Builders of car-body lines and handling cells buy robot arms and fit them into plant of their own. They need a floor-mounted six-axis industrial robot arm that carries a spot-welding gun or a heavy gripper and reaches across a car body. It must arrive folded, come off the lorry on a fork truck and go onto bolts already set in the floor. It works two shifts a day among dust, weld spatter and splashed coolant.

The control cabinet exists and stands apart. It has six 400 V servo outputs and a 24 V supply. The maker is a machine works that cuts and hardens its own gears but has no gear grinder.

| Item | Target or limit |
|---|---|
| Volume | 1,500 a year |
| Payload | 180 kg, centred 300 mm in front of the tool face |
| Moment about the tool face's axis, from lighter one-sided tools | 400 N m |
| Reach to wrist centre | 2.55 m |
| Joint ranges, from the floor outward | ±170°; −65° to +85°; −180° to +70°; ±300°; ±120°; ±360° |
| Joint speeds, same order | 110, 90, 90, 190, 140, 235 °/s |
| Mass with lifting fittings | 1,500 kg at most |
| Folded size | 1.8 m high, 1.9 m long at most |
| Truck forks | 100 × 50 mm |
| Floor bolts | eight M24 on an 800 mm circle, in pairs 15° apart about the diagonals |
| Tool face | ISO 9409-1-160, M12 |
| Services at the elbow | eight 2 A cores, one 10 bar air line |
| Safety | ISO 10218-1; any joint can be freed by hand |
| Works cost without cabinet | €25,000 |

# The design

**Where the load bites**

The payload weighs 180 × 9.81 = 1,766 N. I put the tool face 200 mm from the wrist centre, so the load hangs 0.5 m out and puts 883 N m on axis 5. The hand itself may add 50 N m. With the hand turned sideways, axis 4 feels the same.

For reach I place axis 2 at 320 mm in front of axis 1 and 780 mm above the floor. The lower arm is 1,075 mm long, and the forearm runs 1,142.5 mm out and 200 mm above the elbow. At axis 2's limit of 85° that gives 320 + 1,071 + 1,160 = 2,551 mm.

In that pose the load is 2.73 m from axis 2 and asks for 4.8 kN m. The arm's own weight adds about 5.8 kN m, if the lower arm is 160 kg at 0.5 m, the upper arm 240 kg at 1.2 m and the wrist 100 kg at 2.2 m. Axis 2 therefore decides the machine.

**Holding up the lower arm**

A bare drive would need 10.6 kN m. Through a 203.5:1 reducer at 85% efficiency that is a 61 N m motor, on a reducer beyond the 7,000 N m class. A counterweight 0.6 m behind the axis would weigh 1,240 kg to take 7.3 kN m of that, and break the mass limit. A gas cylinder is light, but it loses charge and the line builder must refill it. I choose coil springs.

Four nested springs, 87 N/mm together, sit in a closed can behind the frame and pull on a 215 mm lever on the lower arm. With the arm upright the pull passes through axis 2 and does nothing. At 85° the springs have closed by 228 mm: 15 + 0.087 × 228 = 35 kN, on an arm of 210 mm, gives 7.3 kN m. Over the whole range I estimate that 5,500 N m at most is left for the drive, which is exactly its rating. Both can pivots and the rod's eye run in sealed self-aligning roller bearings, because the castings lean under 35 kN.

**One arm on one side**

A parallelogram would keep the elbow motor low, but it meets a dead point long before 250° of elbow travel. So motor 3 rides at the elbow. A forked lower arm would have to straddle the forearm's gear case, which is 471 mm wide. I put a single arm on the far side instead, with the balancer in its plane. The offset load twists it, so it is a box section with 14 mm walls.

The large structural parts are ductile iron, sand-cast and then machined. Weldments would need cutting, welding and stress relief 1,500 times a year. Aluminium has less than half the stiffness for the same section. Cores must be held and cleaned out, which is why the castings have large openings.

**Six drives, three motor sizes**

Axes 1 to 3 share one 32 N m motor and axes 4 and 5 share one of 18 N m, which serves the cost aim. Axes 1, 2, 3 and 6 use bought cycloidal reducers with their own main bearings.

| Axis | Ratio | Motor speed needed / allowed, rpm | Rated output, N m |
|---|---|---|---|
| 1 | 179.7 | 3,294 / 3,500 | 3,100 |
| 2 | 203.5 | 3,053 / 3,500 | 5,500 |
| 3 | 192.75 | 2,891 / 3,500 | 4,900 |
| 4 | 65.0 | 2,059 / 2,200 | 1,030 |
| 5 | 80.0 | 1,867 / 2,200 | 1,000 |
| 6 | 121 | 4,739 / 5,000 | 510 |

Axis 3 needs 1,766 × 1.66 = 2,930 N m for the load and about 1,400 N m for the arm. Axis 1 lifts nothing and only accelerates.

For axes 4 and 5 I weigh bought reducers against our own gears. Own gears win on cost, and they leave the forearm open for cables: three spur stages for axis 4, and a bought bevel pair with two spur stages and an idler for axis 5. Our own are 16MnCr5, hobbed and case-hardened. Without a grinder each gear must be cut thin enough to allow for its growth in hardening, so these axes have play.

Driving the wrist from behind the elbow through nested shafts would lighten it, but would fill the tube and add more unground meshes. Motor 5 therefore sits in the wrist and reaches back into the forearm tube, and motor 6 sits in the hand. The tube turns in two taper roller bearings 358 mm apart, preloaded through a ring that is ground to the measured gap.

**Stopping, folding and lifting**

Polyurethane blocks stop axes 2 and 3 one degree past their ranges. Axis 1 has a soft steel pin that meets a lug on the base. It takes the drive's peak, 7,800 / 0.262 = 30 kN, at 190 MPa, and bends in a crash at 100 to 135 kN; that the castings outlast this must be worked out. Six buttons on the frame release the brakes one by one.

Folded, the lower arm leans back 65° and the forearm lies level over it. Four 40 mm steel plates on the feet have windows of 122 × 66 mm for the forks.

**Cables through five joints**

The harness rises through an 86 mm bore in axis 1, loops over the balancer, passes the hubs of the lower arm and branches at the elbow. The user's cores and air end at a bracket under it. The wrist's leads run down the forearm tube. Axis 4 twists them 300° over 715 mm, or 420° a metre, so they are fine-stranded wires good for 540°. Covers over wiring have nitrile gaskets, and the gears run in oil behind shaft seals.

**Building and servicing it**

The frame, reducer 1 and base go together first, then the lower arm. The balancer is closed under a press, held by a jack screw through its lid, and pinned in. The upper arm is built as a unit and screwed to the lower arm. The wrist comes next, on twelve M12 screws, with its harness drawn through the tube. Boards, main harness, covers and fork plates come last. Motors 1 to 4 come off from outside, motor 3 once the bracket under the elbow is off. Motor 6 comes out once its plugs and the hand's cap are off, and for motor 5 the wrist comes off the tube.

**Check against the brief**

- Payload: met at rest on axes 3 to 5, by estimate: axis 3 bears 4,330 of 4,900 N m, and axes 4 and 5 bear 933 of 1,030 and 1,000 N m. Axis 2 has no margin at 300 mm, so it is to be tested; first its sum needs final masses and spring tolerances, and past 5,500 N m the axis needs a stronger motor, as stronger springs would overload it when the arm leans back.
- Moment about the tool face: met, 510 N m against 400.
- Reach: met, 2.551 m.
- Ranges: met. Axes 1 to 3 have stops a degree beyond them, and axis 5 has rubber buffers; axes 4 and 6 have none and rely on the controller.
- Speeds: met by motor speed. Rated torque at top speed is available only for the length of a move, so cycle times are to be tested.
- Mass: an estimated 1,360 kg of 1,500 kg, still to be summed from the model, with oil.
- Folded size: met, about 1.62 m high and 1.67 m long, against 1.8 and 1.9.
- Forks, floor bolts, tool face and elbow services: met, with 122 × 66 mm windows for 100 × 50 mm, eight 28 mm holes on 800 mm, eleven M12 and a pin hole on 160 mm, eight 2 A cores and a 10 bar hose.
- Cabinet: six 400 V motors and 24 V brakes match; its currents are to be confirmed.
- Volume: the processes suit 1,500 a year; capacity is to be tested.
- ISO 10218-1, sealing against dust and coolant, and two-shift life: to be tested. Weld spatter is open: the outer harness needs a sleeve. Hand release is provided on all six axes.
- Cost: not costed. Shared motors, the spring balancer and unground gears serve it.

Some weak spots stay open. I estimate 4 and 6 arc-minutes of play in axes 4 and 5, and 6 minutes is 0.35 mm at the tool face, which the buyer must judge. The harness bends tightly at the elbow and is a wear part; its bend radius has yet to be calculated. The stop pin and blocks are changed after a crash. The reducers' lengths and bolt circles are estimates, to be confirmed before patterns are cut.

design.py (build123d, millimetres) builds the pieces and their assembly, and ends with product, the parts list, where each made piece names the folder of its shop programs. Its other words: bodies: what moves as one, the first standing still; joins: how the copies of a body hold; joints: a tree, each at 0 in the pose drawn; loops: pins that close a linkage; couples: gears, screws, belts and cables; springs: their two ends; order: each copy with the way it comes from, and how far; show: about six seconds of the product at work; stands: false if it is held, hung or bolted down; mounted: what a wall, door or bench holds; yearly: how many are made in a year; spec: the ratings, loads, sizes and flows of such a product; drives: what moves each axis; tools: tool points with their payload; harnesses: wires and cables with their ends, holds and runs, cut to length. Part 1 of 5:

FILE: design.py
"""Six-axis industrial arm, 180 kg payload and 2.55 m reach, folded for transport and facing -x."""

from collections import defaultdict
from functools import cache
from math import acos, asin, atan, atan2, cos, degrees, dist, hypot, pi, radians, sin, tan
from typing import NamedTuple

from build123d import *


# ---------------------------------------------------------------- kinds of size

UP, DOWN, NEAR, FAR, BACK, FRONT = (0, 0, 1), (0, 0, -1), (0, -1, 0), (0, 1, 0), (1, 0, 0), (-1, 0, 0)
PITCH = {3: 0.5, 4: 0.7, 5: 0.8, 6: 1, 8: 1.25, 10: 1.5, 12: 1.75, 16: 2, 20: 2.5, 24: 3}
CLEARANCE = {3: 3.4, 4: 4.5, 5: 5.5, 6: 6.6, 8: 9, 10: 11, 12: 13.5, 16: 17.5}
CLINCH = {4: (5.4, 7.9, 2), 6: (8.7, 11, 4)}  # self-clinching nuts: hole, body, height
COUNTERBORE = {5: 10, 6: 11, 8: 15, 10: 18}
STOCK = 3  # on the machined faces of castings
DRAFT = 1.5
PRESS = 0.04  # interference of a press fit
K5 = 0.015  # goes on a shaft under a bearing
K7, N7, R7 = 0.015, 0.03, 0.045  # come off the bore round a small bearing, round any other, and in aluminium, which widens when warm
PAPER, RUBBER = 0.5, 1  # gaskets as fitted, squeezed by a fifth
PLAY = 0.06  # comes off a spigot or a running pin
LIP = 1.1  # a free seal's lip stands so far inside its shaft
SEAL_LEAD, RING_LEAD = (3.5, 6.1), 1.2  # cones of 30 degrees: across and along for a lip (DIN 3760), and across for what is squeezed into a bore
DRILL_POINT = 118


def facing(at, way, x=None):
    """The plane through a point that looks along way."""
    return Plane(origin=at, z_dir=way, x_dir=x or (FAR if abs(way[0]) > 0.99 else BACK))


def level(z):
    return facing((0, 0, z), UP)


def side(y):
    return facing((0, y, 0), NEAR)


def across(x):
    return facing((x, 0, 0), BACK)


def shifted(plane, u, v, w=0, turn=0):
    return Plane(plane.location * Location((u, v, w), turn))


def polar(r, angle, about=(0, 0)):
    return about[0] + r * cos(radians(angle)), about[1] + r * sin(radians(angle))


def heading(a, b):
    return degrees(atan2(b[1] - a[1], b[0] - a[0]))


def ring(d, count, start=0):
    return tuple(polar(d / 2, start + k * 360 / count) for k in range(count))


def both(points):
    """Points above the u axis, followed by their mirror images."""
    return (*points, *((p[0], -p[1], *p[2:]) for p in reversed(points) if p[1]))


def rounded(corners, inset=0):
    """An outline is a list of circles (u, v, r) that a belt runs round anticlockwise; r < 0 is a hollow.
    This gives the outline of a polygon with corners (u, v) or (u, v, radius)."""
    corners = [(*c, 0)[:3] for c in corners]
    if sum(a[0] * b[1] - a[1] * b[0] for a, b in zip(corners, corners[1:] + corners[:1])) < 0:
        corners.reverse()
    circles = []
    for k, (u, v, r) in enumerate(corners):
        come = heading(corners[k - 1], (u, v))
        turn = (heading((u, v), corners[(k + 1) % len(corners)]) - come + 180) % 360 - 180
        r = r and (max(r - inset, min(r, 3)) if turn > 0 else -max(r + inset, min(r, 3)))
        circles.append((*polar((r + inset) / cos(radians(turn / 2)), come + turn / 2 + 90, (u, v)), r))
    return circles


def oblong(u0, u1, v0, v1, r=0):
    return rounded([(u0, v0, r), (u1, v0, r), (u1, v1, r), (u0, v1, r)])


def square(width, r=0):
    return oblong(-width / 2, width / 2, -width / 2, width / 2, r)


def shrunk(outline, inset):
    return [(u, v, r - inset) for u, v, r in outline]


def belt(outline):
    """For each circle of an outline: where the belt meets it, the middle of its arc, where it leaves, and r."""
    ways = [heading(a, b) - degrees(asin((b[2] - a[2]) / dist(a[:2], b[:2]))) for a, b in zip(outline, [*outline[1:], outline[0]])]
    arcs = []
    for k, (u, v, r) in enumerate(outline):
        wrap = (ways[k] - ways[k - 1]) % 360 - (360 if r < 0 else 0)
        arcs.append((*(polar(r, ways[k - 1] + wrap * f - 90, (u, v)) for f in (0, 0.5, 1)), r))
    return arcs


class Bolting(NamedTuple):
    """A set of cap screws; grip is the height of their heads over the joint face."""
    spots: tuple
    size: int
    length: float
    grip: float


class Seat(NamedTuple):
    """A milled round from above the plane to depth under it, round a cored hole, with a lead-in chamfer;
    far_lead is a lead-in of 30 degrees at its other end."""
    plane: Plane
    d: float
    depth: float = 0
    cored: float = 0
    above: float = 0
    lead: float = 0
    far_lead: float = 0


class Flat(NamedTuple):
    """A milled face: all within the outline is cleared from above the plane down to it."""
    plane: Plane
    outline: list
    above: float = STOCK


class Holes(NamedTuple):
    """Drilled holes; thread is the tapped depth, and sunk a counterbore (diameter, height over the plane)."""
    plane: Plane
    spots: tuple
    d: float
    depth: float
    thread: float = 0
    pitch: float = 0
    sunk: tuple = ()
    reamed: bool = False

    @property
    def drill(self):
        return round(self.d - self.pitch, 1)


class Gear(NamedTuple):
    """Involute teeth of 20 degrees from z0 to z1, one of them on +x."""
    module: float
    teeth: int
    z0: float
    z1: float
    shift: float = 0

    @property
    def radius(self):
        return self.module * self.teeth / 2

    @property
    def tip_d(self):
        return self.module * (self.teeth + 2 + 2 * self.shift)

    @property
    def backlash(self):
        return round(BACKLASH + QUENCH * self.radius, 3)


class Round(NamedTuple):
    """A turned shape: steps (diameter, z at the step's end) from start upward, outside and inside; grooves: the outside steps that a blade cuts;
    leads: the z of the edges that a seal's lip slides over."""
    start: float
    outside: tuple
    inside: tuple = ()
    edge: float = 0.5
    grooves: tuple = ()
    leads: tuple = ()


class Key(NamedTuple):
    """A DIN 6885 key on +x of a shaft, with its middle at z."""
    shaft: float
    z: float
    length: float
    width: float = 8
    height: float = 7
    sunk: float = 4

    @property
    def floor(self):
        return facing((self.shaft / 2 - self.sunk, 0, self.z), BACK, UP)

    @property
    def roof(self):
        return self.shaft / 2 - self.sunk + self.height + 0.3


class Panel(NamedTuple):
    """A flat of a sheet piece: holes are (u, v, d), taps (u, v, size), and folds (from, to, angle, panel)
    leave the edge from-to on its left, in coordinates along that edge and away from it."""
    outline: list
    holes: tuple = ()
    taps: tuple = ()
    windows: tuple = ()
    folds: tuple = ()


class Motor(NamedTuple):
    """A servo motor: flange face on z = 0, shaft toward -z with a thread in its end. sockets are (place of the mouth, way out, diameter)."""
    flats: float
    corner: float
    length: float
    pilot: float
    shaft: float
    journal: float
    thread: int
    key: Key
    bolts: Bolting
    sockets: tuple


class Reducer(NamedTuple):
    """A cycloidal reducer: the case's seat on z = 0, its spigot toward -z, the carrier's face at z = out;
    the carrier stands tail behind the case."""
    flange_d: float
    body_d: float
    back: float
    front: float
    carrier_d: float
    out: float
    bore: float
    case_bolts: Bolting
    carrier_bolts: Bolting
    ratio: float
    tail: float = 0


MIDDLE = ((0, 0),)


def threaded(plane, spots, size, thread, pitch=0):
    pitch = pitch or PITCH[size]
    return Holes(plane, spots, size, thread + 3 * pitch, thread, pitch)


def tapped(plane, bolts):
    return threaded(plane, bolts.spots, bolts.size, round(bolts.length - bolts.grip + 2 * PITCH[bolts.size] + 0.4))


def blind(plane, bolts):
    """The shallowest tapped holes for a set of screws, where oil lies behind them."""
    runout = 1.5 * PITCH[bolts.size] + 0.3
    thread = round(bolts.length - bolts.grip + runout, 1)
    return Holes(plane, bolts.spots, bolts.size, round(thread + runout, 1), thread, PITCH[bolts.size])


def cleared(plane, bolts, sunk=0):
    return Holes(plane.offset(bolts.grip), bolts.spots, CLEARANCE[bolts.size], bolts.grip + 1, sunk=(COUNTERBORE[bolts.size], sunk) if sunk else ())


def pierced(bolts):
    return tuple((*spot, CLEARANCE[bolts.size]) for spot in bolts.spots)


def for_nuts(spots, size):
    return tuple((*spot, CLINCH[size][0]) for spot in spots)


def faced(plane, d, cored=0, above=STOCK):
    return Seat(plane, d, 0, cored, above)


def bored(plane, d, depth, cored=None):
    return Seat(plane, d, depth, d - 2 * STOCK if cored is None else cored, lead=1)


def bored_through(plane, d, depth):
    """A bore whose O-ring or seal comes in from the far end."""
    return Seat(plane, d, depth, d - 2 * STOCK, far_lead=RING_LEAD)


def flipped(plane):
    return Plane(origin=plane.origin, x_dir=plane.x_dir, z_dir=-plane.z_dir)


# ---------------------------------------------------------------- sizes: axes and pose

SHOULDER = (-320, 780)  # axis 2, (x, z)
LOWER_ARM = 1075
ELBOW_DROP = 200
FOREARM = 1142.5
HAND = 200
LEAN = 65  # the lower arm leans back
TILT = 76  # the hand points down
ELBOW = polar(LOWER_ARM, 90 - LEAN, SHOULDER)

AT_ARM = Pos(SHOULDER[0], 0, SHOULDER[1]) * Rot(0, LEAN - 90, 0)
AT_HOUSING = Pos(ELBOW[0], 0, ELBOW[1] + ELBOW_DROP)
AT_WRIST = AT_HOUSING * Pos(-FOREARM, 0, 0)
AT_HAND = AT_WRIST * Rot(0, -90 - TILT, 0)

# ---------------------------------------------------------------- sizes: motors and reducers

LARGE = Motor(180, 52, 230, 130, 58, 35, 10, Key(28, -40, 32), Bolting(ring(215, 4, 45), 12, 35, 20),
              (((-20, -102, 205), NEAR, 24), ((22, -102, 205), NEAR, 16)))
MEDIUM = Motor(130, 38, 222, 110, 54, 30, 8, Key(22, -40, 22, 6, 6, 3.5), Bolting(ring(145, 4, 45), 8, 30, 14),
               (((0, -42, 254), UP, 22), ((0, 42, 254), UP, 16)))
SMALL = Motor(100, 30, 160, 80, 30, 20, 5, Key(16, -19, 18, 5, 5, 3), Bolting(ring(115, 4, 45), 8, 25, 14),
              (((0, -55, 62), NEAR, 17), ((0, -55, 81), NEAR, 17)))  # low sockets, reached through the trunnion once the motor is in
MOTOR_SHOULDER, END_GAP = -8.5, 1  # an end screw draws each pinion against the shoulder, and the shaft ends short of its hub
END_WASHERS = {10: (11, 34, 3), 8: (9, 28, 3)}  # DIN 440
CAP_HEIGHT, CAP_WALL = 28, 4
SOCKET_HOLES = [Holes(level(CAP_HEIGHT), (at[:2],), d + 4, CAP_WALL + 1) for at, _, d in MEDIUM.sockets]
ON_STAY, STAY_BOLTS = facing((MEDIUM.flats / 2, 0, 195), BACK, UP), Bolting(((-12, 0), (12, 0)), 5, 10, 3)


def cap_bolts(motor):
    return Bolting(ring(2 * (motor.flats - motor.corner) * cos(pi / 4) - 18, 4, 45), 5, 25, 16)


def end_screw(motor, length, grip):
    return Bolting(MIDDLE, motor.thread, length, grip)


# After the classes RV-320C, RV-700N, RV-500N and RV-60N; lengths and bolt circles are estimates
REDUCER_1 = Reducer(440, 380, 22, 84, 320, 92, 110, Bolting(ring(410, 24, 7.5), 12, 40, 20), Bolting(ring(270, 18), 16, 55, 30), 35.61)
REDUCER_2 = Reducer(395, 340, 92, 42, 290, 57, 52, Bolting(ring(368, 24, 7.5), 12, 45, 25), Bolting(ring(230, 18), 16, 60, 35), 203.5, 10)
REDUCER_3 = Reducer(325, 284, 25, 86, 240, 98, 52, Bolting(ring(305, 24, 7.5), 10, 35, 20), Bolting(ring(190, 12, 15), 16, 50, 25), 192.75)
REDUCER_6 = Reducer(176, 138, 18, 42, 112, 49, 32, Bolting(ring(157, 12, 15), 8, 45, 32), Bolting(ring(76, 8), 10, 25, 9), 121)
INPUT_SCREWS = {2: end_screw(LARGE, 40, 24), 3: end_screw(LARGE, 25, 8), 6: end_screw(SMALL, 16, 6)}  # through the input gears
WASHER_SCREWS = {axis: end_screw(motor, length, END_GAP + END_WASHERS[motor.thread][2]) for axis, motor, length in ((1, LARGE, 25), (4, MEDIUM, 20))}

# ---------------------------------------------------------------- sizes: small standard parts

BRACKET_SHEET = 6
CLIP_WALL, CLIP_WIDTH, CLIP_LEG = 2.8, 16, 10
CLIP_SCREW = Bolting(MIDDLE, 6, 12, 2)
CLIP_SIZES = BASE_CLIP, TRUNK_CLIP, BRANCH_CLIP, HAND_CLIP = 40, 35, 17, 12
PLUG_D, PLUG_PITCH, PLUG_LENGTH, TAPER_PLUG = 20, 1.5, 14, 10
SPOT_FACE, SPOT_DEPTH = 28, 2  # DIN 3852, under a plug's seal
BUFFER_D, BUFFER_HEIGHT, BUFFER_STUD = 30, 20, 12
ARM_DAMPER, DAMPER_BOLTS = (66, 42, 40), Bolting(((-18, 0), (18, 0)), 6, 20, 10)  # 9 MPa under the loaded arm, and 27 under the peak of drive 2
DOWEL_D, DOWEL_LENGTH, DOWEL_FIT = 8, 20, 0.012  # m6
GAUGE_D = 8  # at the zero of axes 1 to 5, a gauge pin passes from one side of the joint into the other
SET_SCREW, DIMPLE = (8, 20), 3
STANDOFF, BOARD = 10, 1.6
BEARING_6205, BEARING_NJ205, BEARING_NJ206 = (25, 52, 15), (25, 52, 15), (30, 62, 16)
BEARING_61816, BEARING_61822, BEARING_61920 = (80, 100, 10), (110, 140, 16), (100, 140, 20)
BEARING_32926, BEARING_32934 = (130, 180, 32), (170, 230, 38)
NEEDLE, RESOLVER = (25, 32, 12), (10.4, 52, 16)
SEAL_100, SEAL_200, SEAL_TILT, WIPER = (100, 120, 12), (200, 230, 15), (100, 120, 7), (50, 62, 7)
END_CAP, WAVE_WASHER = (95, 10), (43.5, 51.6, 2)
END_FLOAT = 0.4  # of a shaft between two roller bearings
BEARING_2206, ABUTMENT_2206 = (30, 62, 25), 37  # BS2-2206-2RS, sealed and self-aligning, and a shoulder that meets its inner ring only
BUSH_50 = (50, 55, 40)


def port(plane, depth):
    """A plug's thread, which goes right through a thin wall."""
    return Holes(plane, MIDDLE, PLUG_D, depth, depth - 3 if depth < 28 else PLUG_LENGTH + 3, PLUG_PITCH)


def spot_face(plane):
    return Seat(plane.offset(SPOT_DEPTH), SPOT_FACE, SPOT_DEPTH)


def dowelled(plane, spots, d=DOWEL_D, length=DOWEL_LENGTH):
    return Holes(plane, spots, d, length / 2 + 2, reamed=True)


def gauged(plane, spot, depth=14):
    return Holes(plane, (spot,), GAUGE_D, depth, reamed=True)


def housed(plane, bearing, cored=0, tight=0):
    return bored(plane, bearing[1] - (tight or (K7 if bearing in (BEARING_6205, BEARING_NJ206) else N7)), bearing[2], cored)


def pocket(plane, bearing, tight=0):
    """A blind bearing seat, relieved under the inner ring."""
    return [housed(plane, bearing, tight=tight), Seat(plane.offset(-bearing[2]), bearing[1] - 5, 1.5)]


def crosswise(plane, r, depth):
    """The plane that looks away from a bore along its x, at radius r and depth under its face."""
    return facing(plane.from_local_coords((r, 0, -depth)), plane.x_dir, plane.z_dir)


def damper_seats(about, y, r, angles, radial=False):
    """The seats of two dampers that stand back to back on a circle about a level axis, with their faces at these angles."""
    seats = []
    for angle, way in zip(angles, (-1, 1)):
        (x, z), (dx, dz) = polar(r, angle, about), polar(way, angle + 90)
        seats.append(shifted(facing((x, y, z), (dx, 0, dz), FAR), 0, 0, -ARM_DAMPER[2], 90 * radial))
    return seats


def damper_lug(about, r0, r1, angles):
    """The outline of the lug between those seats."""
    return rounded([(*polar(ARM_DAMPER[2], angle + 90 * way, polar(r, angle, about)), 4) for angle, way in zip(angles, (1, -1)) for r in (r0, r1)[::way]])


def sector(about, r0, r1, a0, a1, r=4):
    """The outline of a curved lug with radial ends."""
    mid, bulge = (a0 + a1) / 2, 1 / cos(radians((a1 - a0) / 2))
    return rounded([(*polar(r0, a0, about), r), (*polar(r1, a0, about), r), (*polar(r1 * bulge, mid, about), r1 * 0.6),
                    (*polar(r1, a1, about), r), (*polar(r0, a1, about), r), (*polar(r0 * bulge, mid, about), r0 * 0.6)])


# ---------------------------------------------------------------- sizes: base

TURNTABLE_Z = 282
ON_REDUCER_1 = facing((0, 0, TURNTABLE_Z), DOWN)
BASE_SEAT = TURNTABLE_Z - REDUCER_1.out
BASE_CEILING = ON_REDUCER_1.offset(REDUCER_1.out + REDUCER_1.carrier_bolts.grip)
PILOT = 5  # depth of a carrier in its seat
BASE_SKIRT = [(0, -STOCK), (336, -STOCK), (331, 176, 16), (216, 190, 14), (210, 236, 5), (197, 236, 3), (195, BASE_SEAT + PILOT), (0, BASE_SEAT + PILOT)]
BASE_ROOM = [(0, -40), (316, -40), (318, -STOCK), (315, 158, 24), (205, 170, 12), (172, 157, 8), (48, 157), (47, 230), (0, 230)]
FOOT = [(150, 270), (270, 150), (362, 198, 12), (360, 360, 28), (198, 362, 12)]
FOOT_HEIGHT, FOOT_PAD = 45, rounded([(219, 288, 12), (288, 219, 12), (378, 219, 12), (378, 378, 12), (219, 378, 12)])
GUSSET = [(-STOCK, 70, 27), (54, 68, 24), (168, 10, 18)]  # height, reach, width
GUSSET_AT, GUSSET_TURN = (283, 178), 24
FOOT_WALL = (322, 341, 80, 171)  # joins the two gussets of a foot: from and to along the radius, half its width, and its top
RIB_COUNT, RIB_SPAN, RIB_WIDTH, RIB_TOP = 24, (222, 320), 36, 193
FLOOR_HOLES = (*ring(800, 4, 37.5), *ring(800, 4, 52.5))  # for M24
STOP_RADIUS, STOP_TOP = 262, 248
STOP_LUG = both(((196, 30, 6), (212, 30, 6), (226, 14.5, 20), (293, 14.5, 20), (306, 38, 7), (320, 38, 7)))  # met a degree past the range; thick at both ends, where the pin does not pass
STOP_PLINTH = both(((180, 48, 6), (312, 84, 8), (331, 60, 8)))
GAUGE_1 = polar(240, 225)
BOX_X, BOX_TOP, BOX_HEIGHT, BOX_SHEET, GASKET = 388, 195, 184, 3, 2
TUNNEL_X = BOX_X - GASKET
COLLAR_DRAIN_ANGLE = 90 + 180 / RIB_COUNT  # between two ribs on the far side
COLLAR_DRAIN = Holes(facing((*polar(220, COLLAR_DRAIN_ANGLE), BASE_SEAT + PILOT + 3), (*polar(1, COLLAR_DRAIN_ANGLE), 0), UP), MIDDLE, 8, 28)  # lets water run off the reducer's seal
BASE_PLUG = facing((0, -280, RIB_TOP), UP)  # closes a sight hole; the room under it is dry
SLEEVE_LAND, SLEEVE_CORD, SLEEVE_GROOVE = REDUCER_1.bore - 2 * PLAY, 3, -39
SLEEVE_TOP = -262
SLEEVE = Round(SLEEVE_TOP, ((SEAL_100[0], -46), (SLEEVE_LAND, SLEEVE_GROOVE - 2), (REDUCER_1.bore - 1.6 * SLEEVE_CORD, SLEEVE_GROOVE + 2), (SLEEVE_LAND, 0), (142, 6)),
               ((86, 6),), 1, (2,), (SLEEVE_TOP,))
SLEEVE_BOLTS = Bolting(ring(128, 3, 60), 6, 16, 6)
# The oil of axis 1 drains through the reducer's carrier and the base into a hose, which ends on the socket plate
DRAIN_1, DRAIN_THREAD = (70, -65), 14
ON_DRAIN = facing((*DRAIN_1, BASE_CEILING.origin.Z), DOWN)
DRAIN_SEAT = Seat(facing((*DRAIN_1, BASE_SEAT), UP), 25, 2.4)
DRAIN_ELBOW = (34, 0, 18)  # its mouth
HANGER_BOLTS = Bolting(((-20, 0), (8, 0)), 8, 16, BRACKET_SHEET)
ON_HANGER = shifted(BASE_CEILING, 255, -18, 14, 90)
EARTH = facing((TUNNEL_X, 60, 160), BACK)

POCKET_X, POCKET_THICK = 340, 40
POCKET = Panel(rounded([(235, 0), (358, 0), (378, 35, 10), (378, 215, 10), (345, 250, 10), (235, 250, 30), (125, 190, 10), (125, 150, 10), (235, 105, 30)]),
               windows=(oblong(228, 350, 152, 218, 12),))
POCKET_FOOT = (55, 76, 30)
POCKET_BOLTS = Bolting(((0, -19), (0, 19)), 16, 55, POCKET_FOOT[2])
CORNERS = ((-1, -1), (1, -1), (1, 1), (-1, 1))
ON_POCKET_FEET = [facing((sx * (POCKET_X - POCKET_FOOT[0] / 2), sy * 314, FOOT_HEIGHT), UP) for sx, sy in CORNERS]

BOX_BOLTS = Bolting(both(((115, 55), (42, 80))), 6, 16, BOX_SHEET + GASKET)
ON_BOX_SIDES = [facing((BOX_X, 0, BOX_TOP - BOX_HEIGHT / 2), BACK, way) for way in (FAR, NEAR)]
LID_Z, LID_BOLTS = BOX_TOP + BOX_SHEET + GASKET, Bolting(both(((602, 246), (403, 238))), 6, 20, BOX_SHEET)
STOP_HOLES = threaded(level(RIB_TOP), tuple(polar(300, a + b) for a in range(45, 360, 45) for b in (-15, 15)), 10, 16)._replace(depth=48)  # for extra stops

BASE_CUTS = [
    Flat(facing((0, 0, 0), DOWN), oblong(-385, 410, -385, 385, 45)),
    faced(BASE_CEILING, 310, 94),
    bored(level(BASE_SEAT + PILOT), REDUCER_1.carrier_d, PILOT, 94),
    bored(BASE_CEILING, REDUCER_1.bore, 31, 94),
    DRAIN_SEAT,
    *(Flat(shifted(level(FOOT_HEIGHT), 0, 0, turn=turn), FOOT_PAD) for turn in range(0, 360, 90)),
    Holes(level(FOOT_HEIGHT + STOCK), FLOOR_HOLES, 28, FOOT_HEIGHT + 8),
    cleared(ON_REDUCER_1.offset(REDUCER_1.out), REDUCER_1.carrier_bolts),
    tapped(BASE_CEILING, SLEEVE_BOLTS),
    tapped(ON_HANGER, HANGER_BOLTS),
    *(tapped(plane, POCKET_BOLTS) for plane in ON_POCKET_FEET),
    *(tapped(plane.offset(-GASKET), BOX_BOLTS) for plane in ON_BOX_SIDES),
    Holes(ON_DRAIN, MIDDLE, DRAIN_THREAD, 31, 15, PLUG_PITCH),
    tapped(EARTH, CLIP_SCREW),
    STOP_HOLES,
    threaded(level(RIB_TOP), tuple(polar(308, a) for a in (90, 180, 270)), 10, 16),
    threaded(level(RIB_TOP), ring(600, 4, 45), 10, 16),
    gauged(level(RIB_TOP), GAUGE_1, 12),
    port(BASE_PLUG, 24),
    COLLAR_DRAIN,
]

# ---------------------------------------------------------------- sizes: frame

PINION_1, CENTRE_GEAR = Gear(2.5, 22, -LARGE.shaft - END_GAP, -32), Gear(2.5, 111, -62, -40)
MOTOR_1_ANGLE, MOTOR_1_Z = -27, 378
ON_MOTOR_1 = shifted(level(MOTOR_1_Z), *polar(PINION_1.radius + CENTRE_GEAR.radius, MOTOR_1_ANGLE), turn=-45)
ON_SHOULDER = facing((SHOULDER[0], 0, SHOULDER[1]), FAR)
ON_MOTOR_2 = flipped(ON_SHOULDER.offset(-122))
ON_REDUCER_2 = ON_SHOULDER.offset(60)
NECK_Z = 410
ON_CENTRE_BEARING = facing((0, 0, 350), DOWN)
OVER_CENTRE_BEARING = ON_CENTRE_BEARING.offset(-BEARING_61822[2])
ON_SLEEVE_SEAL = facing((0, 0, NECK_Z), DOWN)  # flush with the neck, so that nothing stands on it and it is changed from above
TURNTABLE = [(0, TURNTABLE_Z - STOCK), (223, TURNTABLE_Z - STOCK), (221, 336, 6), (203, 340, 10), (125, 384, 80), (84, NECK_Z, 6), (0, NECK_Z)]
GEAR_ROOM = [(0, 240), (187, 240), (187, 306), (165, 332), (148, 351), (104, 367, 6), (94, 347), (67, 347), (67, 363), (57, 363), (57, NECK_Z), (65, NECK_Z), (65, 462), (0, 462)]
PINION_ROOM = [(0, -66), (26, -66), (36, -58), (62, -58), (62, 48), (0, 48)]  # its floor lies 9 over the reducer's screw holes
NECK_RIB = [(-150, 350), (-150, 374, 5), (-86, NECK_Z - 1, 5), (-72, NECK_Z - 1), (-72, 380)]
PEDESTAL = [(20, -95, 10), (112, -203, 10), (172, -203, 20), (290, -72, 150), (290, 45, 10), (120, 45, 10)]
PEDESTAL_RIM = [(172, -170, 8), (185, -188.6, 8), *PEDESTAL[3:5], (268, 45, 8), (240, -75, 8)]
SHOULDER_DRUM = [(0, -75), (163, -75, 8), (172, -58, 10), (240, 2, 40), (242, 63, 6), (0, 63)]
SHOULDER_ROOM = [(0, -160), (62, -160), (62, -92), (100, -57), (150, -57), (218, 6), (218, 22), (167, 22), (167, 100), (0, 100)]
COLUMN = [(-556, 760, 40), (-524, 625, 60), (-455, 520, 100), (-392, 385, 100), (-320, 322, 100), (-200, 286, 40), (-30, 330, 35), (-72, 480, 150), (-62, 760, 40)]
COLUMN_Y = (-58, 56)
COLUMN_ROOM = [(-505, 630, 10), (-372, 392, 60), (-305, 346, 40), (-226, 338, 10), (-190, 372, 20), (-88, 420, 20), (-92, 500, 60), (-86, 680, 10)]
BOARD_BOX = [(-440, 522, 12), (-372, 390, 60), (-305, 348, 60), (-170, 346, 40), (-108, 410, 40), (-80, 622, 12), (-215, 628, 30)]
BOARD_BOX_Y = (-110, 38)
LIFTING_LUG = [(-450, 960), (-422, 1040, 25), (-325, 1040, 25), (-270, 990)]
LIFTING_EYE = (-368, 1010)
DRUM_PADS = [Plane(side(10).location * Location((*SHOULDER, 0), angle)) for angle in (74, 170)]  # sunk into the drum, for a levelling sensor
SHOULDER_CHEEK = [(-110, 700), (-58, 740, 20), (-44, 860, 30), (-85, 925, 30), (-140, 925)]
# The balancer's ears stand on a closed box, whose core is printed through both decks; the holes also drain it
CRADLE, CRADLE_Z, CRADLE_WALL = [(294, 12, 25), (294, 440, 25), (172, 440, 25), (-60, 170, 25), (110, 60, 25)], (316, 416), 12
CRADLE_ROOM = [(282, 62, 14), (282, 408, 14), (160, 408, 14), (-41, 173, 14), (130, 62, 14)]
CRADLE_HOLES, CRADLE_HOLE = ((240, 160), (232, 345), (128, 262)), 50
PIVOT, BALANCER_Y, LEVER = (385, 628), 228, 215
EAR_GAP, EAR_THICK = 182, 42  # from the balancer's middle plane
EAR_BORE = 44
EAR = [(190, 332, 18), (280, 332, 18), (318, 428, -20), (345, 472, 20), (*PIVOT, 50), (205, 400, 18)]
FAR_EAR = [(140, 321, 18), (292, 321, 18), (*PIVOT, 50), (140, 418, 18)]  # also the end wall of the box
STOP_2_RADIUS, STOP_2_Y, STOP_2_LUG = 224, 100, (-6, 36)  # the angles are those of the dampers' faces on the lower arm
OVERRUN = 1  # degrees between the end of a range and its damper
STOPS_2 = [(a, a + 18) for a in (90 - 65 + STOP_2_LUG[0] - OVERRUN - 18, 90 + 85 + STOP_2_LUG[1] + OVERRUN)]
ON_STOPS_2, GAUGE_2 = ON_SHOULDER.offset(STOP_2_Y + ARM_DAMPER[0] / 2), sum(STOPS_2[1]) / 2
ON_STOP_PIN = facing((-STOP_RADIUS, 0, 300), DOWN, FRONT)
STOP_PIN_D, STOP_BOSS = 45, (84, 20)
# The pin is soft, and its socket deep. It bears the peak of drive 1 with 190 MPa; in a crash it bends, at 100 to 135 kN,
# takes the 5 kJ of the loaded arm at top speed in 45 degrees, and is then changed
STOP_PIN = Round(-90, ((STOP_PIN_D - 2 * PLAY, 92), (51, 98)), edge=1.5)
STOP_SLEEVE = (STOP_PIN_D, 55, STOP_PIN.outside[0][1])
FRAME_PLUGS = [facing((-295, -75, 924), NEAR), facing((-408, -75, 899), NEAR), facing((0, -182, 348), UP), facing((58, -150, 380), UP),
               facing((0, -226, 312), NEAR), facing((SHOULDER[0], 61, 565), FAR)]
HOLDER_Y = -74
HOLDER_BOLTS = Bolting(((-134, 756), (-76, 756), (-93, 656)), 8, 20, BRACKET_SHEET)
COVER_SHEET = 3
COVER_BOLTS = Bolting(((-422, 518), (-357, 396), (-296, 362), (-176, 360), (-121, 418), (-95, 609), (-214, 614)), 6, 16, COVER_SHEET + GASKET)
ON_MEASURING_BOARD = facing((-187, BOARD_BOX_Y[1], 485), NEAR)
MEASURING_BOARD, MEASURING_BOLTS = (110, 120), Bolting(both(((50, 55), (-50, 55), (-38, 0))), 3, 6, BOARD)
RESOLVER_HEADERS, BUS_HEADER, BATTERY_HEADER = [(-38, v) for v in (42, 26, 10, -10, -26, -42)], (-10, 50), (-14, -52)
BRAKE_AMPS = {1: 0.8, 2: 0.8, 3: 0.8, 4: 0.6, 5: 0.6, 6: 0.4}
BUTTONS_AT, BUTTON_PITCH = (-302, 490), 17
BUTTONS = tuple(((k - 2.5) * BUTTON_PITCH, 0) for k in range(6))
SWITCH_HEIGHT, SWITCH_GAP = 13, 0.6  # the gap lies between two faces that are milled in one set-up
ON_BRAKE_BOARD = facing((BUTTONS_AT[0], BOARD_BOX_Y[0] + SWITCH_GAP + SWITCH_HEIGHT + BOARD + STANDOFF, BUTTONS_AT[1]), NEAR)
BRAKE_BOARD, BRAKE_BOLTS = (-56, 72, -36, 26), Bolting(((-42, 12), (0, 12), (34, 12), (-42, -29), (34, -29)), 3, 6, BOARD)
BRAKE_HEADER = (BRAKE_BOARD[1] - 8.5, 2)
BRAKE_PEGS = tuple((BRAKE_HEADER[0] + 4.32, BRAKE_HEADER[1] - v, 3) for v in (2.16, 9.86))  # Micro-Fit 43045-1000
BATTERY_AT = (-272, 424)
ON_BATTERY = facing((BATTERY_AT[0], BOARD_BOX_Y[0] - GASKET - COVER_SHEET - RUBBER, BATTERY_AT[1]), FAR)  # it comes out with its lid
BATTERY, BATTERY_BOLTS = (52, 44, 16), Bolting(((-32, 0), (32, 0)), 4, 10, 2)
CABLE_DOOR, DOOR_GROMMET = facing((-64, -12, 495), BACK), (26, 48, 16)  # bundle, hole, length
ON_NECK_CLIP = facing((-24, 22, 575), BACK)
ON_EARS = [facing((PIVOT[0], BALANCER_Y + way[1] * (EAR_GAP + EAR_THICK), PIVOT[1]), way, UP) for way in (NEAR, FAR)]
ON_EAR_BOSSES = [crosswise(plane, 56, EAR_THICK / 2) for plane in ON_EARS]
EAR_BORES = [bored(plane, EAR_BORE, EAR_THICK + 1, 0) for plane in ON_EARS]
LIFTING_HOLE = threaded(side(-22), (LIFTING_EYE,), 20, 30)._replace(depth=88)
BREATHER = Holes(facing((-160, COLUMN_Y[1], 440), FAR), ring(28, 8), 8, 20)  # clamp the casting on the mill, then vent the boards through a membrane
ON_TURNTABLE_RIM = facing((*polar(222.5, -75), 300), (*polar(1, -75), 0), UP)  # for the cam of a position switch

FRAME_CUTS = [
    Flat(ON_REDUCER_1, [(0, 0, 240)]),
    faced(ON_STOP_PIN, STOP_SLEEVE[1] + 7, above=8),
    bored(ON_STOP_PIN, STOP_PIN_D, 2, 0),
    bored(ON_REDUCER_1, REDUCER_1.body_d, REDUCER_1.back + 2),
    Flat(ON_MOTOR_1, square(LARGE.flats + 4, 22), NECK_Z + 10 - MOTOR_1_Z),
    bored(ON_MOTOR_1, LARGE.pilot, 12),
    faced(ON_CENTRE_BEARING, 196, 130),
    housed(ON_CENTRE_BEARING, BEARING_61822, 104),
    Seat(OVER_CENTRE_BEARING, BEARING_61822[1] - 8, 1.5, 104),
    bored_through(OVER_CENTRE_BEARING, SEAL_100[1], NECK_Z - OVER_CENTRE_BEARING.origin.Z),
    faced(ON_REDUCER_2, REDUCER_2.flange_d + 9, 330),
    bored(ON_REDUCER_2, REDUCER_2.body_d, 40),
    Flat(side(BOARD_BOX_Y[0]), rounded(BOARD_BOX, -4)),
    Flat(ON_BRAKE_BOARD, oblong(-56, 56, -41, 24, 11)),
    Flat(ON_MOTOR_2, square(220, 20)),
    bored(ON_MOTOR_2, LARGE.pilot, 35),
    *EAR_BORES,
    *map(spot_face, FRAME_PLUGS),
    *(threaded(plane, MIDDLE, SET_SCREW[0], 38) for plane in ON_EAR_BOSSES),
    blind(ON_REDUCER_1, REDUCER_1.case_bolts),
    tapped(ON_REDUCER_2, REDUCER_2.case_bolts),
    blind(ON_MOTOR_1, LARGE.bolts),
    tapped(ON_MOTOR_2, LARGE.bolts),
    Holes(ON_STOP_PIN, MIDDLE, STOP_PIN_D, 1 - STOP_PIN.start, reamed=True),
    threaded(crosswise(ON_STOP_PIN, STOP_BOSS[0] / 2, STOP_BOSS[1] / 2), MIDDLE, SET_SCREW[0], 22),
    gauged(level(TURNTABLE_Z + 30), GAUGE_1, 32),
    gauged(ON_STOPS_2, polar(STOP_2_RADIUS, -GAUGE_2)),
    tapped(side(HOLDER_Y), HOLDER_BOLTS),
    tapped(ON_NECK_CLIP, CLIP_SCREW),
    threaded(ON_TURNTABLE_RIM, MIDDLE, 8, 12),
    tapped(side(BOARD_BOX_Y[0]), COVER_BOLTS),
    threaded(ON_MEASURING_BOARD, MEASURING_BOLTS.spots, 3, 8),
    threaded(ON_BRAKE_BOARD, BRAKE_BOLTS.spots, 3, 8),
    LIFTING_HOLE,
    BREATHER,
    *(port(plane, depth) for plane, depth in zip(FRAME_PLUGS, (28, 28, 36, 62, 50, 42))),
]

# ---------------------------------------------------------------- sizes: lower arm (x from axis 2 to axis 3)

ARM_OUTLINE = [(0, 0, 166), (330, -604, -500), (LOWER_ARM, -8, 170), (285, -372, 600), (10, 20, 180)]
ARM_NEAR, ARM_SLOPE, ARM_PARTING, ARM_FAR = 130, 4.9, 262, 350
ARM_WALL, ARM_EDGE = 14, 18
ARM_FACE = Plane(Pos(0, ARM_NEAR, 0) * Rot(0, 0, ARM_SLOPE) * side(0).location)
ARM_WINDOW_AT, ARM_WINDOW, ARM_BOSS_PITCH = (490, 38), (80, 62), 150
ARM_BOSSES = tuple((ARM_WINDOW_AT[0] + sx * ARM_BOSS_PITCH / 2, ARM_WINDOW_AT[1] + sz * ARM_BOSS_PITCH / 2) for sx, sz in CORNERS)
REDUCER_3_Y = 168
ARM_SEAT_2 = facing((0, ON_REDUCER_2.origin.Y + REDUCER_2.out, 0), FAR)
ARM_SEAT_3 = facing((LOWER_ARM, REDUCER_3_Y + REDUCER_3.out, 0), FAR)
ARM_FLOORS = [ARM_SEAT_2.offset(REDUCER_2.carrier_bolts.grip), ARM_SEAT_3.offset(REDUCER_3.carrier_bolts.grip)]
ARM_MOUTHS, ARM_DISH = (272, 236), (150, 2)  # open hubs on the far side, with a cast relief in their floors
ELBOW_NOTCH = oblong(-180, -90, -36, 36, 24)  # the trunk rises through it to the elbow's clip
ON_ARM_RIMS = [shifted(facing((x, ARM_FAR + 3, 0), FAR), 0, 0, turn=turn) for x, turn in ((0, -90), (LOWER_ARM, 90))]
BRIDGE_BOLTS = Bolting(((-141, -47), (141, -47)), 6, 16, BRACKET_SHEET)
LEVER_ANGLE = heading(SHOULDER, PIVOT) - 90  # the lever points at the pivot when the arm is upright
ARM_EYE = polar(LEVER, LEVER_ANGLE)
FORK_GAP, FORK_THICK = 25, 32
ON_FORK = shifted(facing((ARM_EYE[0], BALANCER_Y + FORK_GAP + FORK_THICK, ARM_EYE[1]), FAR), 0, 0, turn=-LEVER_ANGLE)
STOP_3_RADIUS, STOP_3_Y, STOP_3_LUG = 237, 178, (199, 231)
STOPS_3 = [(a, a + 15) for a in (STOP_3_LUG[1] + 90 - 180 + OVERRUN, STOP_3_LUG[0] + 90 - 70 - OVERRUN - 15)]  # on the arm housing
GAUGE_3 = sum(STOPS_3[0]) / 2
ARM_DAMPERS = [*damper_seats((0, 0), STOP_2_Y, STOP_2_RADIUS, STOP_2_LUG), *damper_seats((LOWER_ARM, 0), STOP_3_Y, STOP_3_RADIUS, STOP_3_LUG, True)]
ARM_RIB, ARM_RIB_Y = (262, 304), 95  # arches over the dampers of axis 2
ARM_GAUGES = (((0, 0), GAUGE_2 - 90, 138, 172), ((LOWER_ARM, 0), GAUGE_3 - 90, 201, ARM_PARTING))  # lugs for the gauge pin: axis, angle, and y from and to
ON_REST = Plane(Pos(700, ARM_PARTING, 199) * Rot(0, 4.9, 0))
REST, REST_BOLTS = (56, 40, 18), Bolting(((-15, 0), (15, 0)), 6, 16, 7)
ON_ARM_PLATE = shifted(ON_REST, 152, 0, -2)
SYNC_BOLTS, SUNK_HEAD = Bolting(((0, -9), (0, 9)), 3, 8, 2), 6.72  # ISO 10642

ARM_VENTS = Holes(facing((ARM_WINDOW_AT[0], ARM_FAR, ARM_WINDOW_AT[1] + 18), FAR), ((-16, 0), (16, 0)), 10, ARM_WALL + 2)
FORK_BORE = bored(ON_FORK, BEARING_2206[0] + PLAY, 2 * (FORK_GAP + FORK_THICK) + 1, BEARING_2206[0] - 1)  # passes the pin, which is ground to suit its bearing

ARM_CUTS = [
    faced(flipped(ARM_SEAT_2).offset(PILOT), 330),
    bored(flipped(ARM_SEAT_2).offset(PILOT), REDUCER_2.carrier_d, PILOT, 0),
    bored(flipped(ARM_SEAT_3).offset(PILOT), REDUCER_3.carrier_d, PILOT, 0),
    *(faced(plane, 340, mouth - 4) for plane, mouth in zip(ON_ARM_RIMS, ARM_MOUTHS)),
    *(Flat(plane, [(0, 0, mouth / 2 - 4)]) for plane, mouth in zip(ARM_FLOORS, ARM_MOUTHS)),
    FORK_BORE,
    threaded(crosswise(ON_FORK, 50, FORK_THICK / 2), MIDDLE, SET_SCREW[0], 39),
    cleared(ARM_SEAT_2, REDUCER_2.carrier_bolts),
    cleared(ARM_SEAT_3, REDUCER_3.carrier_bolts),
    *(tapped(plane, BRIDGE_BOLTS) for plane in ON_ARM_RIMS),
    threaded(ARM_FACE.offset(9), ARM_BOSSES, 12, 27),
    ARM_VENTS,
    *(tapped(plane, DAMPER_BOLTS) for plane in ARM_DAMPERS),
    *(gauged(side(y0), polar(STOP_2_RADIUS, angle, axis), y1 - y0 + 4) for axis, angle, y0, y1 in ARM_GAUGES),
    tapped(ON_ARM_PLATE, SYNC_BOLTS),
    tapped(ON_REST, REST_BOLTS),
]

# ---------------------------------------------------------------- sizes: balancer (z from the pivot toward the eye)

EYE = polar(LEVER, LEVER_ANGLE + 90 - LEAN, SHOULDER)
DRAWN_OUT = dist(EYE, PIVOT) - (dist(SHOULDER, PIVOT) - LEVER)
AT_BALANCER = Pos(PIVOT[0], BALANCER_Y, PIVOT[1]) * Rot(0, 90 - heading(PIVOT, EYE), 0)
CAN_BACK, CAN_FLOOR, CAN_NOSE, CAN_BORE = -128, 380, 400, 300
CAN_FRONT, CAN_HUB = CAN_FLOOR + 16, CAN_NOSE - 52
CAN = [(0, CAN_BACK - STOCK), (178, CAN_BACK - STOCK), (177, -92, 6), (166, -84, 8), (165, CAN_FRONT - 2, 26), (52, CAN_FRONT, 6), (46, CAN_NOSE + STOCK), (0, CAN_NOSE + STOCK)]
CAN_ROOM = [(0, -195), (147, -190), (147, 135), (152, 145), (152, CAN_FLOOR, 6), (44, CAN_FLOOR, 8), (41, CAN_HUB, 4), (22, CAN_HUB), (22, 450), (0, 452)]
ON_CAN_LID = facing((0, 0, CAN_BACK), DOWN)
CAN_BOLTS = Bolting(ring(328, 8, 22.5), 10, 35, 18)
CAN_LID = [(0, -STOCK), (178, -STOCK), (177, CAN_BOLTS.grip, 4), (140, CAN_BOLTS.grip, 10), (120, 28, 10), (0, 28)]
ON_CAN_BOSSES = [facing((0, way[1] * (EAR_GAP - 2), 0), way) for way in (NEAR, FAR)]
CAN_LUGS = [facing((178, 0, z), BACK, UP) for z in (-62, 230)]  # for a cable clip and a lifting eye
CAN_VENTS = Holes(level(CAN_FRONT), ring(144, 4, 45), 8, CAN_FRONT - CAN_FLOOR + 2)  # clamp the casting on the mill, and are then plugged
CAN_GUIDE = bored(ON_CAN_LID, CAN_BORE, 272)
CAN_CUTS = [
    faced(ON_CAN_LID, 380, 290),
    CAN_GUIDE,
    faced(level(CAN_NOSE), 110, 40),
    bored(level(CAN_NOSE), WIPER[1], WIPER[2], 42),
    bored(level(CAN_NOSE - WIPER[2]), BUSH_50[1], BUSH_50[2], 42),
    Seat(level(CAN_NOSE - WIPER[2] - BUSH_50[2]), 52, 6, 42),
    *(cut for plane in ON_CAN_BOSSES for cut in pocket(plane, BEARING_2206)),
    CAN_VENTS,
    tapped(ON_CAN_LID, CAN_BOLTS),
    tapped(CAN_LUGS[0], CLIP_SCREW),
    threaded(CAN_LUGS[1], MIDDLE, 10, 14),
]
CAN_PLUG = level(28)  # for the tool that locks the springs
CAN_LID_CUTS = [faced(facing((0, 0, 0), DOWN), 380, 250), cleared(level(0), CAN_BOLTS), port(CAN_PLUG, 22)]

# The rod's pieces have z = 0 at the eye's centre
EYE_NECK, EYE_D, EYE_WIDTH, ROD_LENGTH, ROD_THREAD = 95, 90, 46, 474, (36, 2)
ROD_END = -EYE_NECK - ROD_LENGTH
PISTON_FACE = ROD_END - 40
ROD = Round(ROD_END - 58, ((36, ROD_END - 22), (33, ROD_END - 17), (36, ROD_END), (BUSH_50[0] - PLAY, -EYE_NECK), (33, -EYE_NECK + 5), (36, -EYE_NECK + 42)), edge=1.5)
GUIDE_RING, GUIDE_AT = (289.8, CAN_BORE - 0.2, 15), PISTON_FACE - 18.5  # a split band after ISO 10766, in a groove
PISTON = Round(PISTON_FACE - 22, ((294, GUIDE_AT - 0.1), (GUIDE_RING[0], GUIDE_AT + GUIDE_RING[2] + 0.1), (294, PISTON_FACE), (112, ROD_END)), ((80, ROD_END - 24), (36.2, ROD_END)), 1, (1,))
PISTON_CUTS = [Holes(level(ROD_END), ring(72, 12), 7, ROD_END - PISTON.inside[0][1] + 1)]  # the air passes from one side of the piston to the other
EYE_CUTS = [
    *(Flat(facing((0, way[1] * EYE_WIDTH / 2, 0), way, UP), oblong(6 - EYE_NECK, 65, -65, 65, 12), 9) for way in (NEAR, FAR)),
    bored(facing((0, EYE_WIDTH / 2, 0), FAR), BEARING_2206[1] + N7, EYE_WIDTH + 1, 0),  # the outer ring slides, so that the eye finds its place in the fork
    faced(facing((0, 0, -EYE_NECK), DOWN), 100),
    threaded(facing((0, 0, -EYE_NECK), DOWN), MIDDLE, ROD_THREAD[0], 44, ROD_THREAD[1])._replace(depth=48),
]
SPRING_FITTED = round(CAN_FLOOR - dist(EYE, PIVOT) - PISTON_FACE, 2)
# Outside, wire, active coils and free length: 87 N/mm together, from 15 kN with the arm upright to 35 kN and 7300 N m right forward,
# where each wire is sheared to 45% of its tensile strength at most. There they are 254 long, and solid at 192 with their ends ground (216 before).
# They are wound to alternate hands
OUTER_SPRING, INNER_SPRING, CORE_SPRING, CENTRE_SPRING = (290, 24, 6, 665), (234, 20, 7.5, 675), (186, 17, 9.25, 650), (144, 14, 11.5, 620)
SPRINGS = ("Outer spring", "Inner spring", "Core spring", "Centre spring")
PIVOT_PIN = Round(-EAR_THICK - 1 - BEARING_2206[2], ((BEARING_2206[0] - PLAY / 2, -EAR_THICK - 1.5), (ABUTMENT_2206, -EAR_THICK), (EAR_BORE - 2 * PLAY, 0)), edge=1)
EYE_PIN = Round(-2 * (FORK_GAP + FORK_THICK), ((BEARING_2206[0] + K5, 0), (42, 6)), edge=1)
# The pin is pressed through the eye's bearing and two spacers, which keep it in the middle of the fork and the dirt off its seals
EYE_SPACER = Round(BEARING_2206[2] / 2, ((ABUTMENT_2206, 14), (BEARING_2206[1] - 1, FORK_GAP - 1)), ((BEARING_2206[0], FORK_GAP - 1),))

# ---------------------------------------------------------------- sizes: arm housing and axis 4 (origin on axis 4, over axis 3)

NOSE_X, SEAM_X, CASE_DEPTH = -235, 192, 105
SEAM = across(SEAM_X)
MOTOR_4_AT, MOTOR_4_Z = (-245, -52), -27
# Three spur stages, with z from the gear case's seam
TUBE_GEAR, SECOND_PINION = Gear(3, 88, 5, 45, -0.3), Gear(3, 14, 3, 47, 0.3)
SECOND_WHEEL, FIRST_PINION = Gear(2.5, 64, 47, 73), Gear(2.5, 18, 46, 74)
FIRST_WHEEL, PINION_4 = Gear(2, 64, 4, 26), Gear(2, 22, 1, MOTOR_4_Z + MEDIUM.shaft + END_GAP)
SECOND_AT = polar(TUBE_GEAR.radius + SECOND_PINION.radius, 147)


def apex(a, ra, b, rb):
    """The point ra from a and rb from b, on the right of a-b."""
    d = dist(a, b)
    return polar(ra, heading(a, b) - degrees(acos((ra * ra + d * d - rb * rb) / (2 * ra * d))), a)


FIRST_AT = apex(SECOND_AT, SECOND_WHEEL.radius + FIRST_PINION.radius, MOTOR_4_AT, FIRST_WHEEL.radius + PINION_4.radius)
FIRST_SHAFT = Round(-15, ((25 + K5, 0), (30 + PRESS, 26), (36, 46), (FIRST_PINION.tip_d, 74), (30, 77), (25 + K5, 92)))
COVER_BEARINGS_Z, TUBE_HUB = 77, -16
SECOND_SHAFT = Round(-15, ((25 + K5, 0), (30, 3), (SECOND_PINION.tip_d, 47), (30 + PRESS, COVER_BEARINGS_Z - END_FLOAT), (25 + K5, 92 - END_FLOAT)))
FIRST_KEY, SECOND_KEY, TUBE_KEY = Key(30, 13, 20), Key(30, 62, 20), Key(125, 4, 32, 32, 18, 11)
TUBE_WHEEL = Round(TUBE_HUB, ((148, TUBE_HUB + 4), (160, TUBE_GEAR.z0), (TUBE_GEAR.tip_d, TUBE_GEAR.z1)), ((TUBE_KEY.shaft, 24), (220, TUBE_GEAR.z1)))  # shrunk on, which alone holds 3200 N m

TUBE_THREAD, LOCKNUT, TAB_WASHER = (120, 2), (155, 20), (164, 2)  # KM24 and MB24
TUBE_KEYSEAT = Flat(TUBE_KEY.floor, oblong(*(way * half for half in (TUBE_KEY.length / 2 + 3.5, (TUBE_KEY.width - PRESS / 2) / 2) for way in (-1, 1)), 3.5), TUBE_KEY.sunk + 3)
TAB_SLOT = Flat(facing((54.8, 0, 0), BACK, UP), [(16, 0, 7), (49, 0, 7)], 9)

BARREL = [(0, NOSE_X - STOCK), (130, NOSE_X - STOCK), (129, -95, 10), (102, -68, 10), (102, 118, 20), (124, 142), (124, 170), (0, 170)]
BARREL_ROOM = [(0, -295), (112, -290), (112, -182), (105, -182), (105, -115), (87, -85), (87, 104), (82, 119), (82, 250), (0, 250)]
GEAR_CASE = [(0, 0, 153), (*SECOND_AT, 104), (-275, 23, 43), (-277, -88, 41)]
CASE_BULGE = [(0, 0, 128), (*SECOND_AT, 102)]
CASE_BOLTS = Bolting(((99, 118), (99, -118), (-88, -128), (-175, -120), (-268, -114), (-299, 24), (-225, 113), (-45, 151)), 10, 65, 50)
CASE_DOWELS = ((-128, -126), (-304, -60))
CASE_LUG = [(-245, 75, 6), (-240, 191, 24), (-140, 172, 6)]
CASE_PLUGS = [facing((u, v, CASE_DEPTH), UP) for u, v in ((-70, 125), (-150, -95))]
ON_ELBOW = facing((0, 0, -ELBOW_DROP), FAR)
ELBOW_DRUM = [(0, 97), (128, 97, 6), (146, 112, 10), (199, 136, 16), (201, 193), (0, 193)]
ELBOW_ROOM = [(0, 60), (62, 60), (62, 129), (130, 129), (139, 138), (139, 171), (163, 171), (163, 230), (0, 230)]
ON_MOTOR_3 = shifted(flipped(ON_ELBOW.offset(100)), 0, 0, turn=-90)
ON_REDUCER_3 = ON_ELBOW.offset(REDUCER_3_Y)
ON_MOTOR_4 = facing((SEAM_X + MOTOR_4_Z, *MOTOR_4_AT), FRONT)
HOUSING_WEB = [(-228, 20, 20), (-222, -200, 20), (-150, -280, 20), (150, -280, 20), (186, -130, 20), (170, 20, 20)]
TOP_PADS, TOP_PAD_Z = ((-108, -58), (84, 140)), 140  # for extra equipment
ON_NOSE, GAUGE_4 = facing((NOSE_X, 0, 0), FRONT, UP), 128
ON_RAIL = facing((-130, -134, 46), NEAR)
RAIL_BOLTS = Bolting(((-40, 0), (40, 0)), 8, 16, BRACKET_SHEET)
ON_DRESS_ARM = facing((0, 94, -335), NEAR)
DRESS_BOLTS = Bolting(((-10, 0), (50, 0)), 8, 16, BRACKET_SHEET)
HOUSING_PLUGS = [shifted(flipped(ON_ELBOW.offset(95)), *polar(126, a), turn=a + 90) for a in (-26, 205, 245)]
DRUM_BOSSES = [shifted(flipped(ON_ELBOW.offset(118)), *polar(183, a), turn=a + 90) for a in (232, 262, 322)]  # for extra equipment
# A gasketed box shuts the rear of the forearm tube, and with it the wrist's wiring room. The wrist's harness ends at four sockets in its wall
ON_TAIL = shifted(level(CASE_DEPTH + 2), 0, 0, turn=225)
TAIL_WIDTH, TAIL_HEIGHT, TAIL_MOUTH = 156, 74, 100
TAIL_BOX, TAIL_RIM, TAIL_EAR = square(TAIL_WIDTH, 24), square(TAIL_WIDTH + 2, 6), 12
TAIL_BOLTS, TAIL_LID_BOLTS = Bolting(ring(130, 4, -45), 5, 16, RUBBER + CAP_WALL), Bolting(tuple(corner[:2] for corner in TAIL_RIM), 5, 16, GASKET + COVER_SHEET)
TAIL_WALL = Plane(Pos(TAIL_WIDTH / 2, 0, 0) * Rot(0, -DRAFT, 0) * across(0).location)
TAIL_SOCKETS = {"motor5": (-40, 20), "resolver5": (-13, 16), "resolver6": (13, 16), "motor6": (40, 20)}  # place along the wall, and thread
ON_TAIL_SOCKETS = {name: shifted(TAIL_WALL, u, 17) for name, (u, _) in TAIL_SOCKETS.items()}
TAIL_CUTS = [threaded(facing((0, 0, 0), DOWN), TAIL_LID_BOLTS.spots, TAIL_LID_BOLTS.size, TAIL_EAR + 2), Holes(level(TAIL_HEIGHT), TAIL_BOLTS.spots, CLEARANCE[TAIL_BOLTS.size], CAP_WALL + 1),
             *(Holes(ON_TAIL_SOCKETS[name], MIDDLE, d + 0.5, CAP_WALL + 1) for name, (_, d) in TAIL_SOCKETS.items())]
ON_KEEL = facing((-190, -147, 44), NEAR)  # a pad under the gear case's cover
KEEL_BOLTS = Bolting(((-14, 0), (6, 0)), 6, 16, BRACKET_SHEET)

GUSSETS = ((-205, 26), (128, 24))  # x and thickness, beside motor 3
TIE_HOLES = [Holes(facing((x, 74, -160), way), MIDDLE, 22, 28) for x, way in ((GUSSETS[0][0], FRONT), (sum(GUSSETS[1]), BACK))]
HOUSING_PORTS = [port(plane, 44) for plane in HOUSING_PLUGS]
CASE_PORTS, CASE_EYE = [port(plane, 27) for plane in CASE_PLUGS], Holes(level(30), ((-217, 164),), 22, 35)

HOUSING_CUTS = [
    Flat(SEAM, shrunk(GEAR_CASE, -30)),
    bored(SEAM, BEARING_32926[1] - N7, BEARING_32926[2] - TUBE_HUB, 162),
    *pocket(shifted(SEAM, *FIRST_AT), BEARING_6205),
    *pocket(shifted(SEAM, *SECOND_AT), BEARING_NJ205, N7),
    faced(ON_NOSE, 300, 220),
    bored(ON_NOSE, BEARING_32934[1] - N7, 56, 208),
    Flat(ON_MOTOR_4, square(MEDIUM.flats + 6, 23), 35),
    bored(ON_MOTOR_4, MEDIUM.pilot, 10, 0),
    Seat(ON_MOTOR_4.offset(-10), 56, 21),
    faced(ON_ELBOW.offset(190), 560, 320),
    Seat(ON_ELBOW.offset(190), REDUCER_3.flange_d + 7, 190 - REDUCER_3_Y, 270),
    bored(ON_REDUCER_3, REDUCER_3.body_d, REDUCER_3.back + 2),
    Flat(ON_MOTOR_3, square(LARGE.flats + 5, 26)),
    bored_through(flipped(ON_MOTOR_3).offset(30), LARGE.pilot, 30),
    tapped(SEAM, CASE_BOLTS),
    dowelled(SEAM, CASE_DOWELS),
    tapped(ON_MOTOR_4, MEDIUM.bolts),
    blind(ON_MOTOR_3, LARGE.bolts),
    tapped(ON_REDUCER_3, REDUCER_3.case_bolts),
    tapped(ON_RAIL, RAIL_BOLTS),
    *TIE_HOLES,
    tapped(ON_DRESS_ARM, DRESS_BOLTS),
    threaded(level(TOP_PAD_Z), tuple(((a + b) / 2, y) for a, b in TOP_PADS for y in (-8, 28)), 12, 18),
    threaded(side(-48), tuple((b - 16, TOP_PAD_Z - 13) for a, b in TOP_PADS), 10, 16),
    *(threaded(plane, MIDDLE, 10, 16) for plane in DRUM_BOSSES),
    gauged(ON_ELBOW.offset(190), polar(STOP_2_RADIUS, -GAUGE_3)),
    gauged(ON_NOSE, (GAUGE_4, 0)),
    *HOUSING_PORTS,
]
UNDERSIDE = facing((0, 0, PAPER), DOWN)


def from_below(spots):
    return tuple((u, -v) for u, v in spots)


CASE_SEAL_SEAT = bored(facing((0, 0, 85), DOWN), *SEAL_100[1:], 104)
ON_COVER_BEARINGS = [facing((*at, COVER_BEARINGS_Z), DOWN) for at in (FIRST_AT, SECOND_AT)]
CASE_COVER_CUTS = [
    Flat(UNDERSIDE, [(u, -v, r + 50) for u, v, r in reversed(GEAR_CASE)], STOCK + PAPER),
    *(faced(plane, 90) for plane in ON_COVER_BEARINGS),
    bored(ON_COVER_BEARINGS[0], BEARING_6205[1] + N7, BEARING_6205[2] + WAVE_WASHER[2], 0),  # this bearing slides, against a wave washer
    *pocket(ON_COVER_BEARINGS[1], BEARING_NJ205, N7),
    CASE_SEAL_SEAT,
    cleared(level(0), CASE_BOLTS, CASE_DEPTH - CASE_BOLTS.grip),
    dowelled(UNDERSIDE, from_below(CASE_DOWELS)),
    CASE_EYE,
    faced(ON_TAIL, TAIL_WIDTH + 14, 104),
    blind(ON_TAIL, TAIL_BOLTS),
    tapped(ON_KEEL, KEEL_BOLTS),
    *CASE_PORTS,
]

# ---------------------------------------------------------------- sizes: forearm tube (z along axis 4, from the gear case's seam)

WRIST_JOINT = 490  # from the wrist centre
TUBE_FACE = WRIST_JOINT - FOREARM - SEAM_X
TUBE_NOSE = NOSE_X - SEAM_X
TUBE_D, WRIST_D, WRIST_SPIGOT = 174, 226, 172
WRIST_BOLTS = Bolting(tuple(polar(99, a + b) for a in (90, 270) for b in (-55, -33, -11, 11, 33, 55)), 12, 50, 30)
TUBE_COLLAR = TUBE_NOSE - 5
# The ring is ground to the measured gap, less 0.05, which preloads the taper roller bearings with 4 kN.
# The nut draws the tube wheel home while that is hot, and clamps wheel, cone and ring against the tube's shoulder
PRELOAD_RING = (BEARING_32926[0] + 0.4, 142, 3.6)
TUBE_SHOULDER = TUBE_HUB - BEARING_32926[2] - PRELOAD_RING[2]
TUBE_SEATS = Round(TUBE_COLLAR - 2, ((SEAL_200[0], TUBE_NOSE + 18), (BEARING_32934[0] + K5, TUBE_NOSE + 58), (156, TUBE_NOSE + 100), (PRELOAD_RING[1], TUBE_SHOULDER), (BEARING_32926[0] + K5, TUBE_HUB - 1),
                                   (TUBE_KEY.shaft + 2 * PRESS, 23), (TUBE_THREAD[0], 26), (117, 30), (TUBE_THREAD[0], 47), (SEAL_100[0], CASE_DEPTH)), edge=1.5, leads=(CASE_DEPTH,))
TUBE_FLANGE = Round(TUBE_FACE - 6, ((WRIST_SPIGOT - 4 * PLAY, TUBE_FACE), (WRIST_D, TUBE_FACE + WRIST_BOLTS.grip)), edge=1)
SCREW_FACE = (178, 5)  # the flange's back is faced down to this diameter with a blade so wide
TUBE_ROOM = [(0, TUBE_FACE - 74), (78, TUBE_FACE - 70), (78, TUBE_NOSE - 60), (59, TUBE_NOSE + 90), (59, TUBE_HUB - 80), (41, TUBE_HUB), (41, 170), (0, 172)]
TUBE_GROOVE = ((-70, 0, 12), 215)  # the core's rib under the near pad, and its length: the way of motor 6's leads past motor 5
TUBE_GROMMET = (66, 82, 16)  # keeps the wrist's harness off the turning edge
TUBE_PAD, TUBE_PAD_WIDTH = 91, 56
TUBE_PAD_HOLES = ((72, -18), (72, 18), (172, -18), (172, 18), (352, 0))  # from the wrist joint
ON_MARK = facing((0, 103, TUBE_NOSE - 29), FAR, UP)
MARK, MARK_BOLTS, MARK_DOWELS = (40, 40, 35), Bolting(((0, -12), (0, 12)), 6, 40, 29), ((-12, 0), (12, 0))
MARK_SEAT = Flat(ON_MARK, square(MARK[0] + 12, 11))
COLLAR_FLAT = Flat(facing((-108, 0, TUBE_FACE), FRONT, UP), oblong(-12, WRIST_BOLTS.grip + 12, -46, 46, 11), 6)
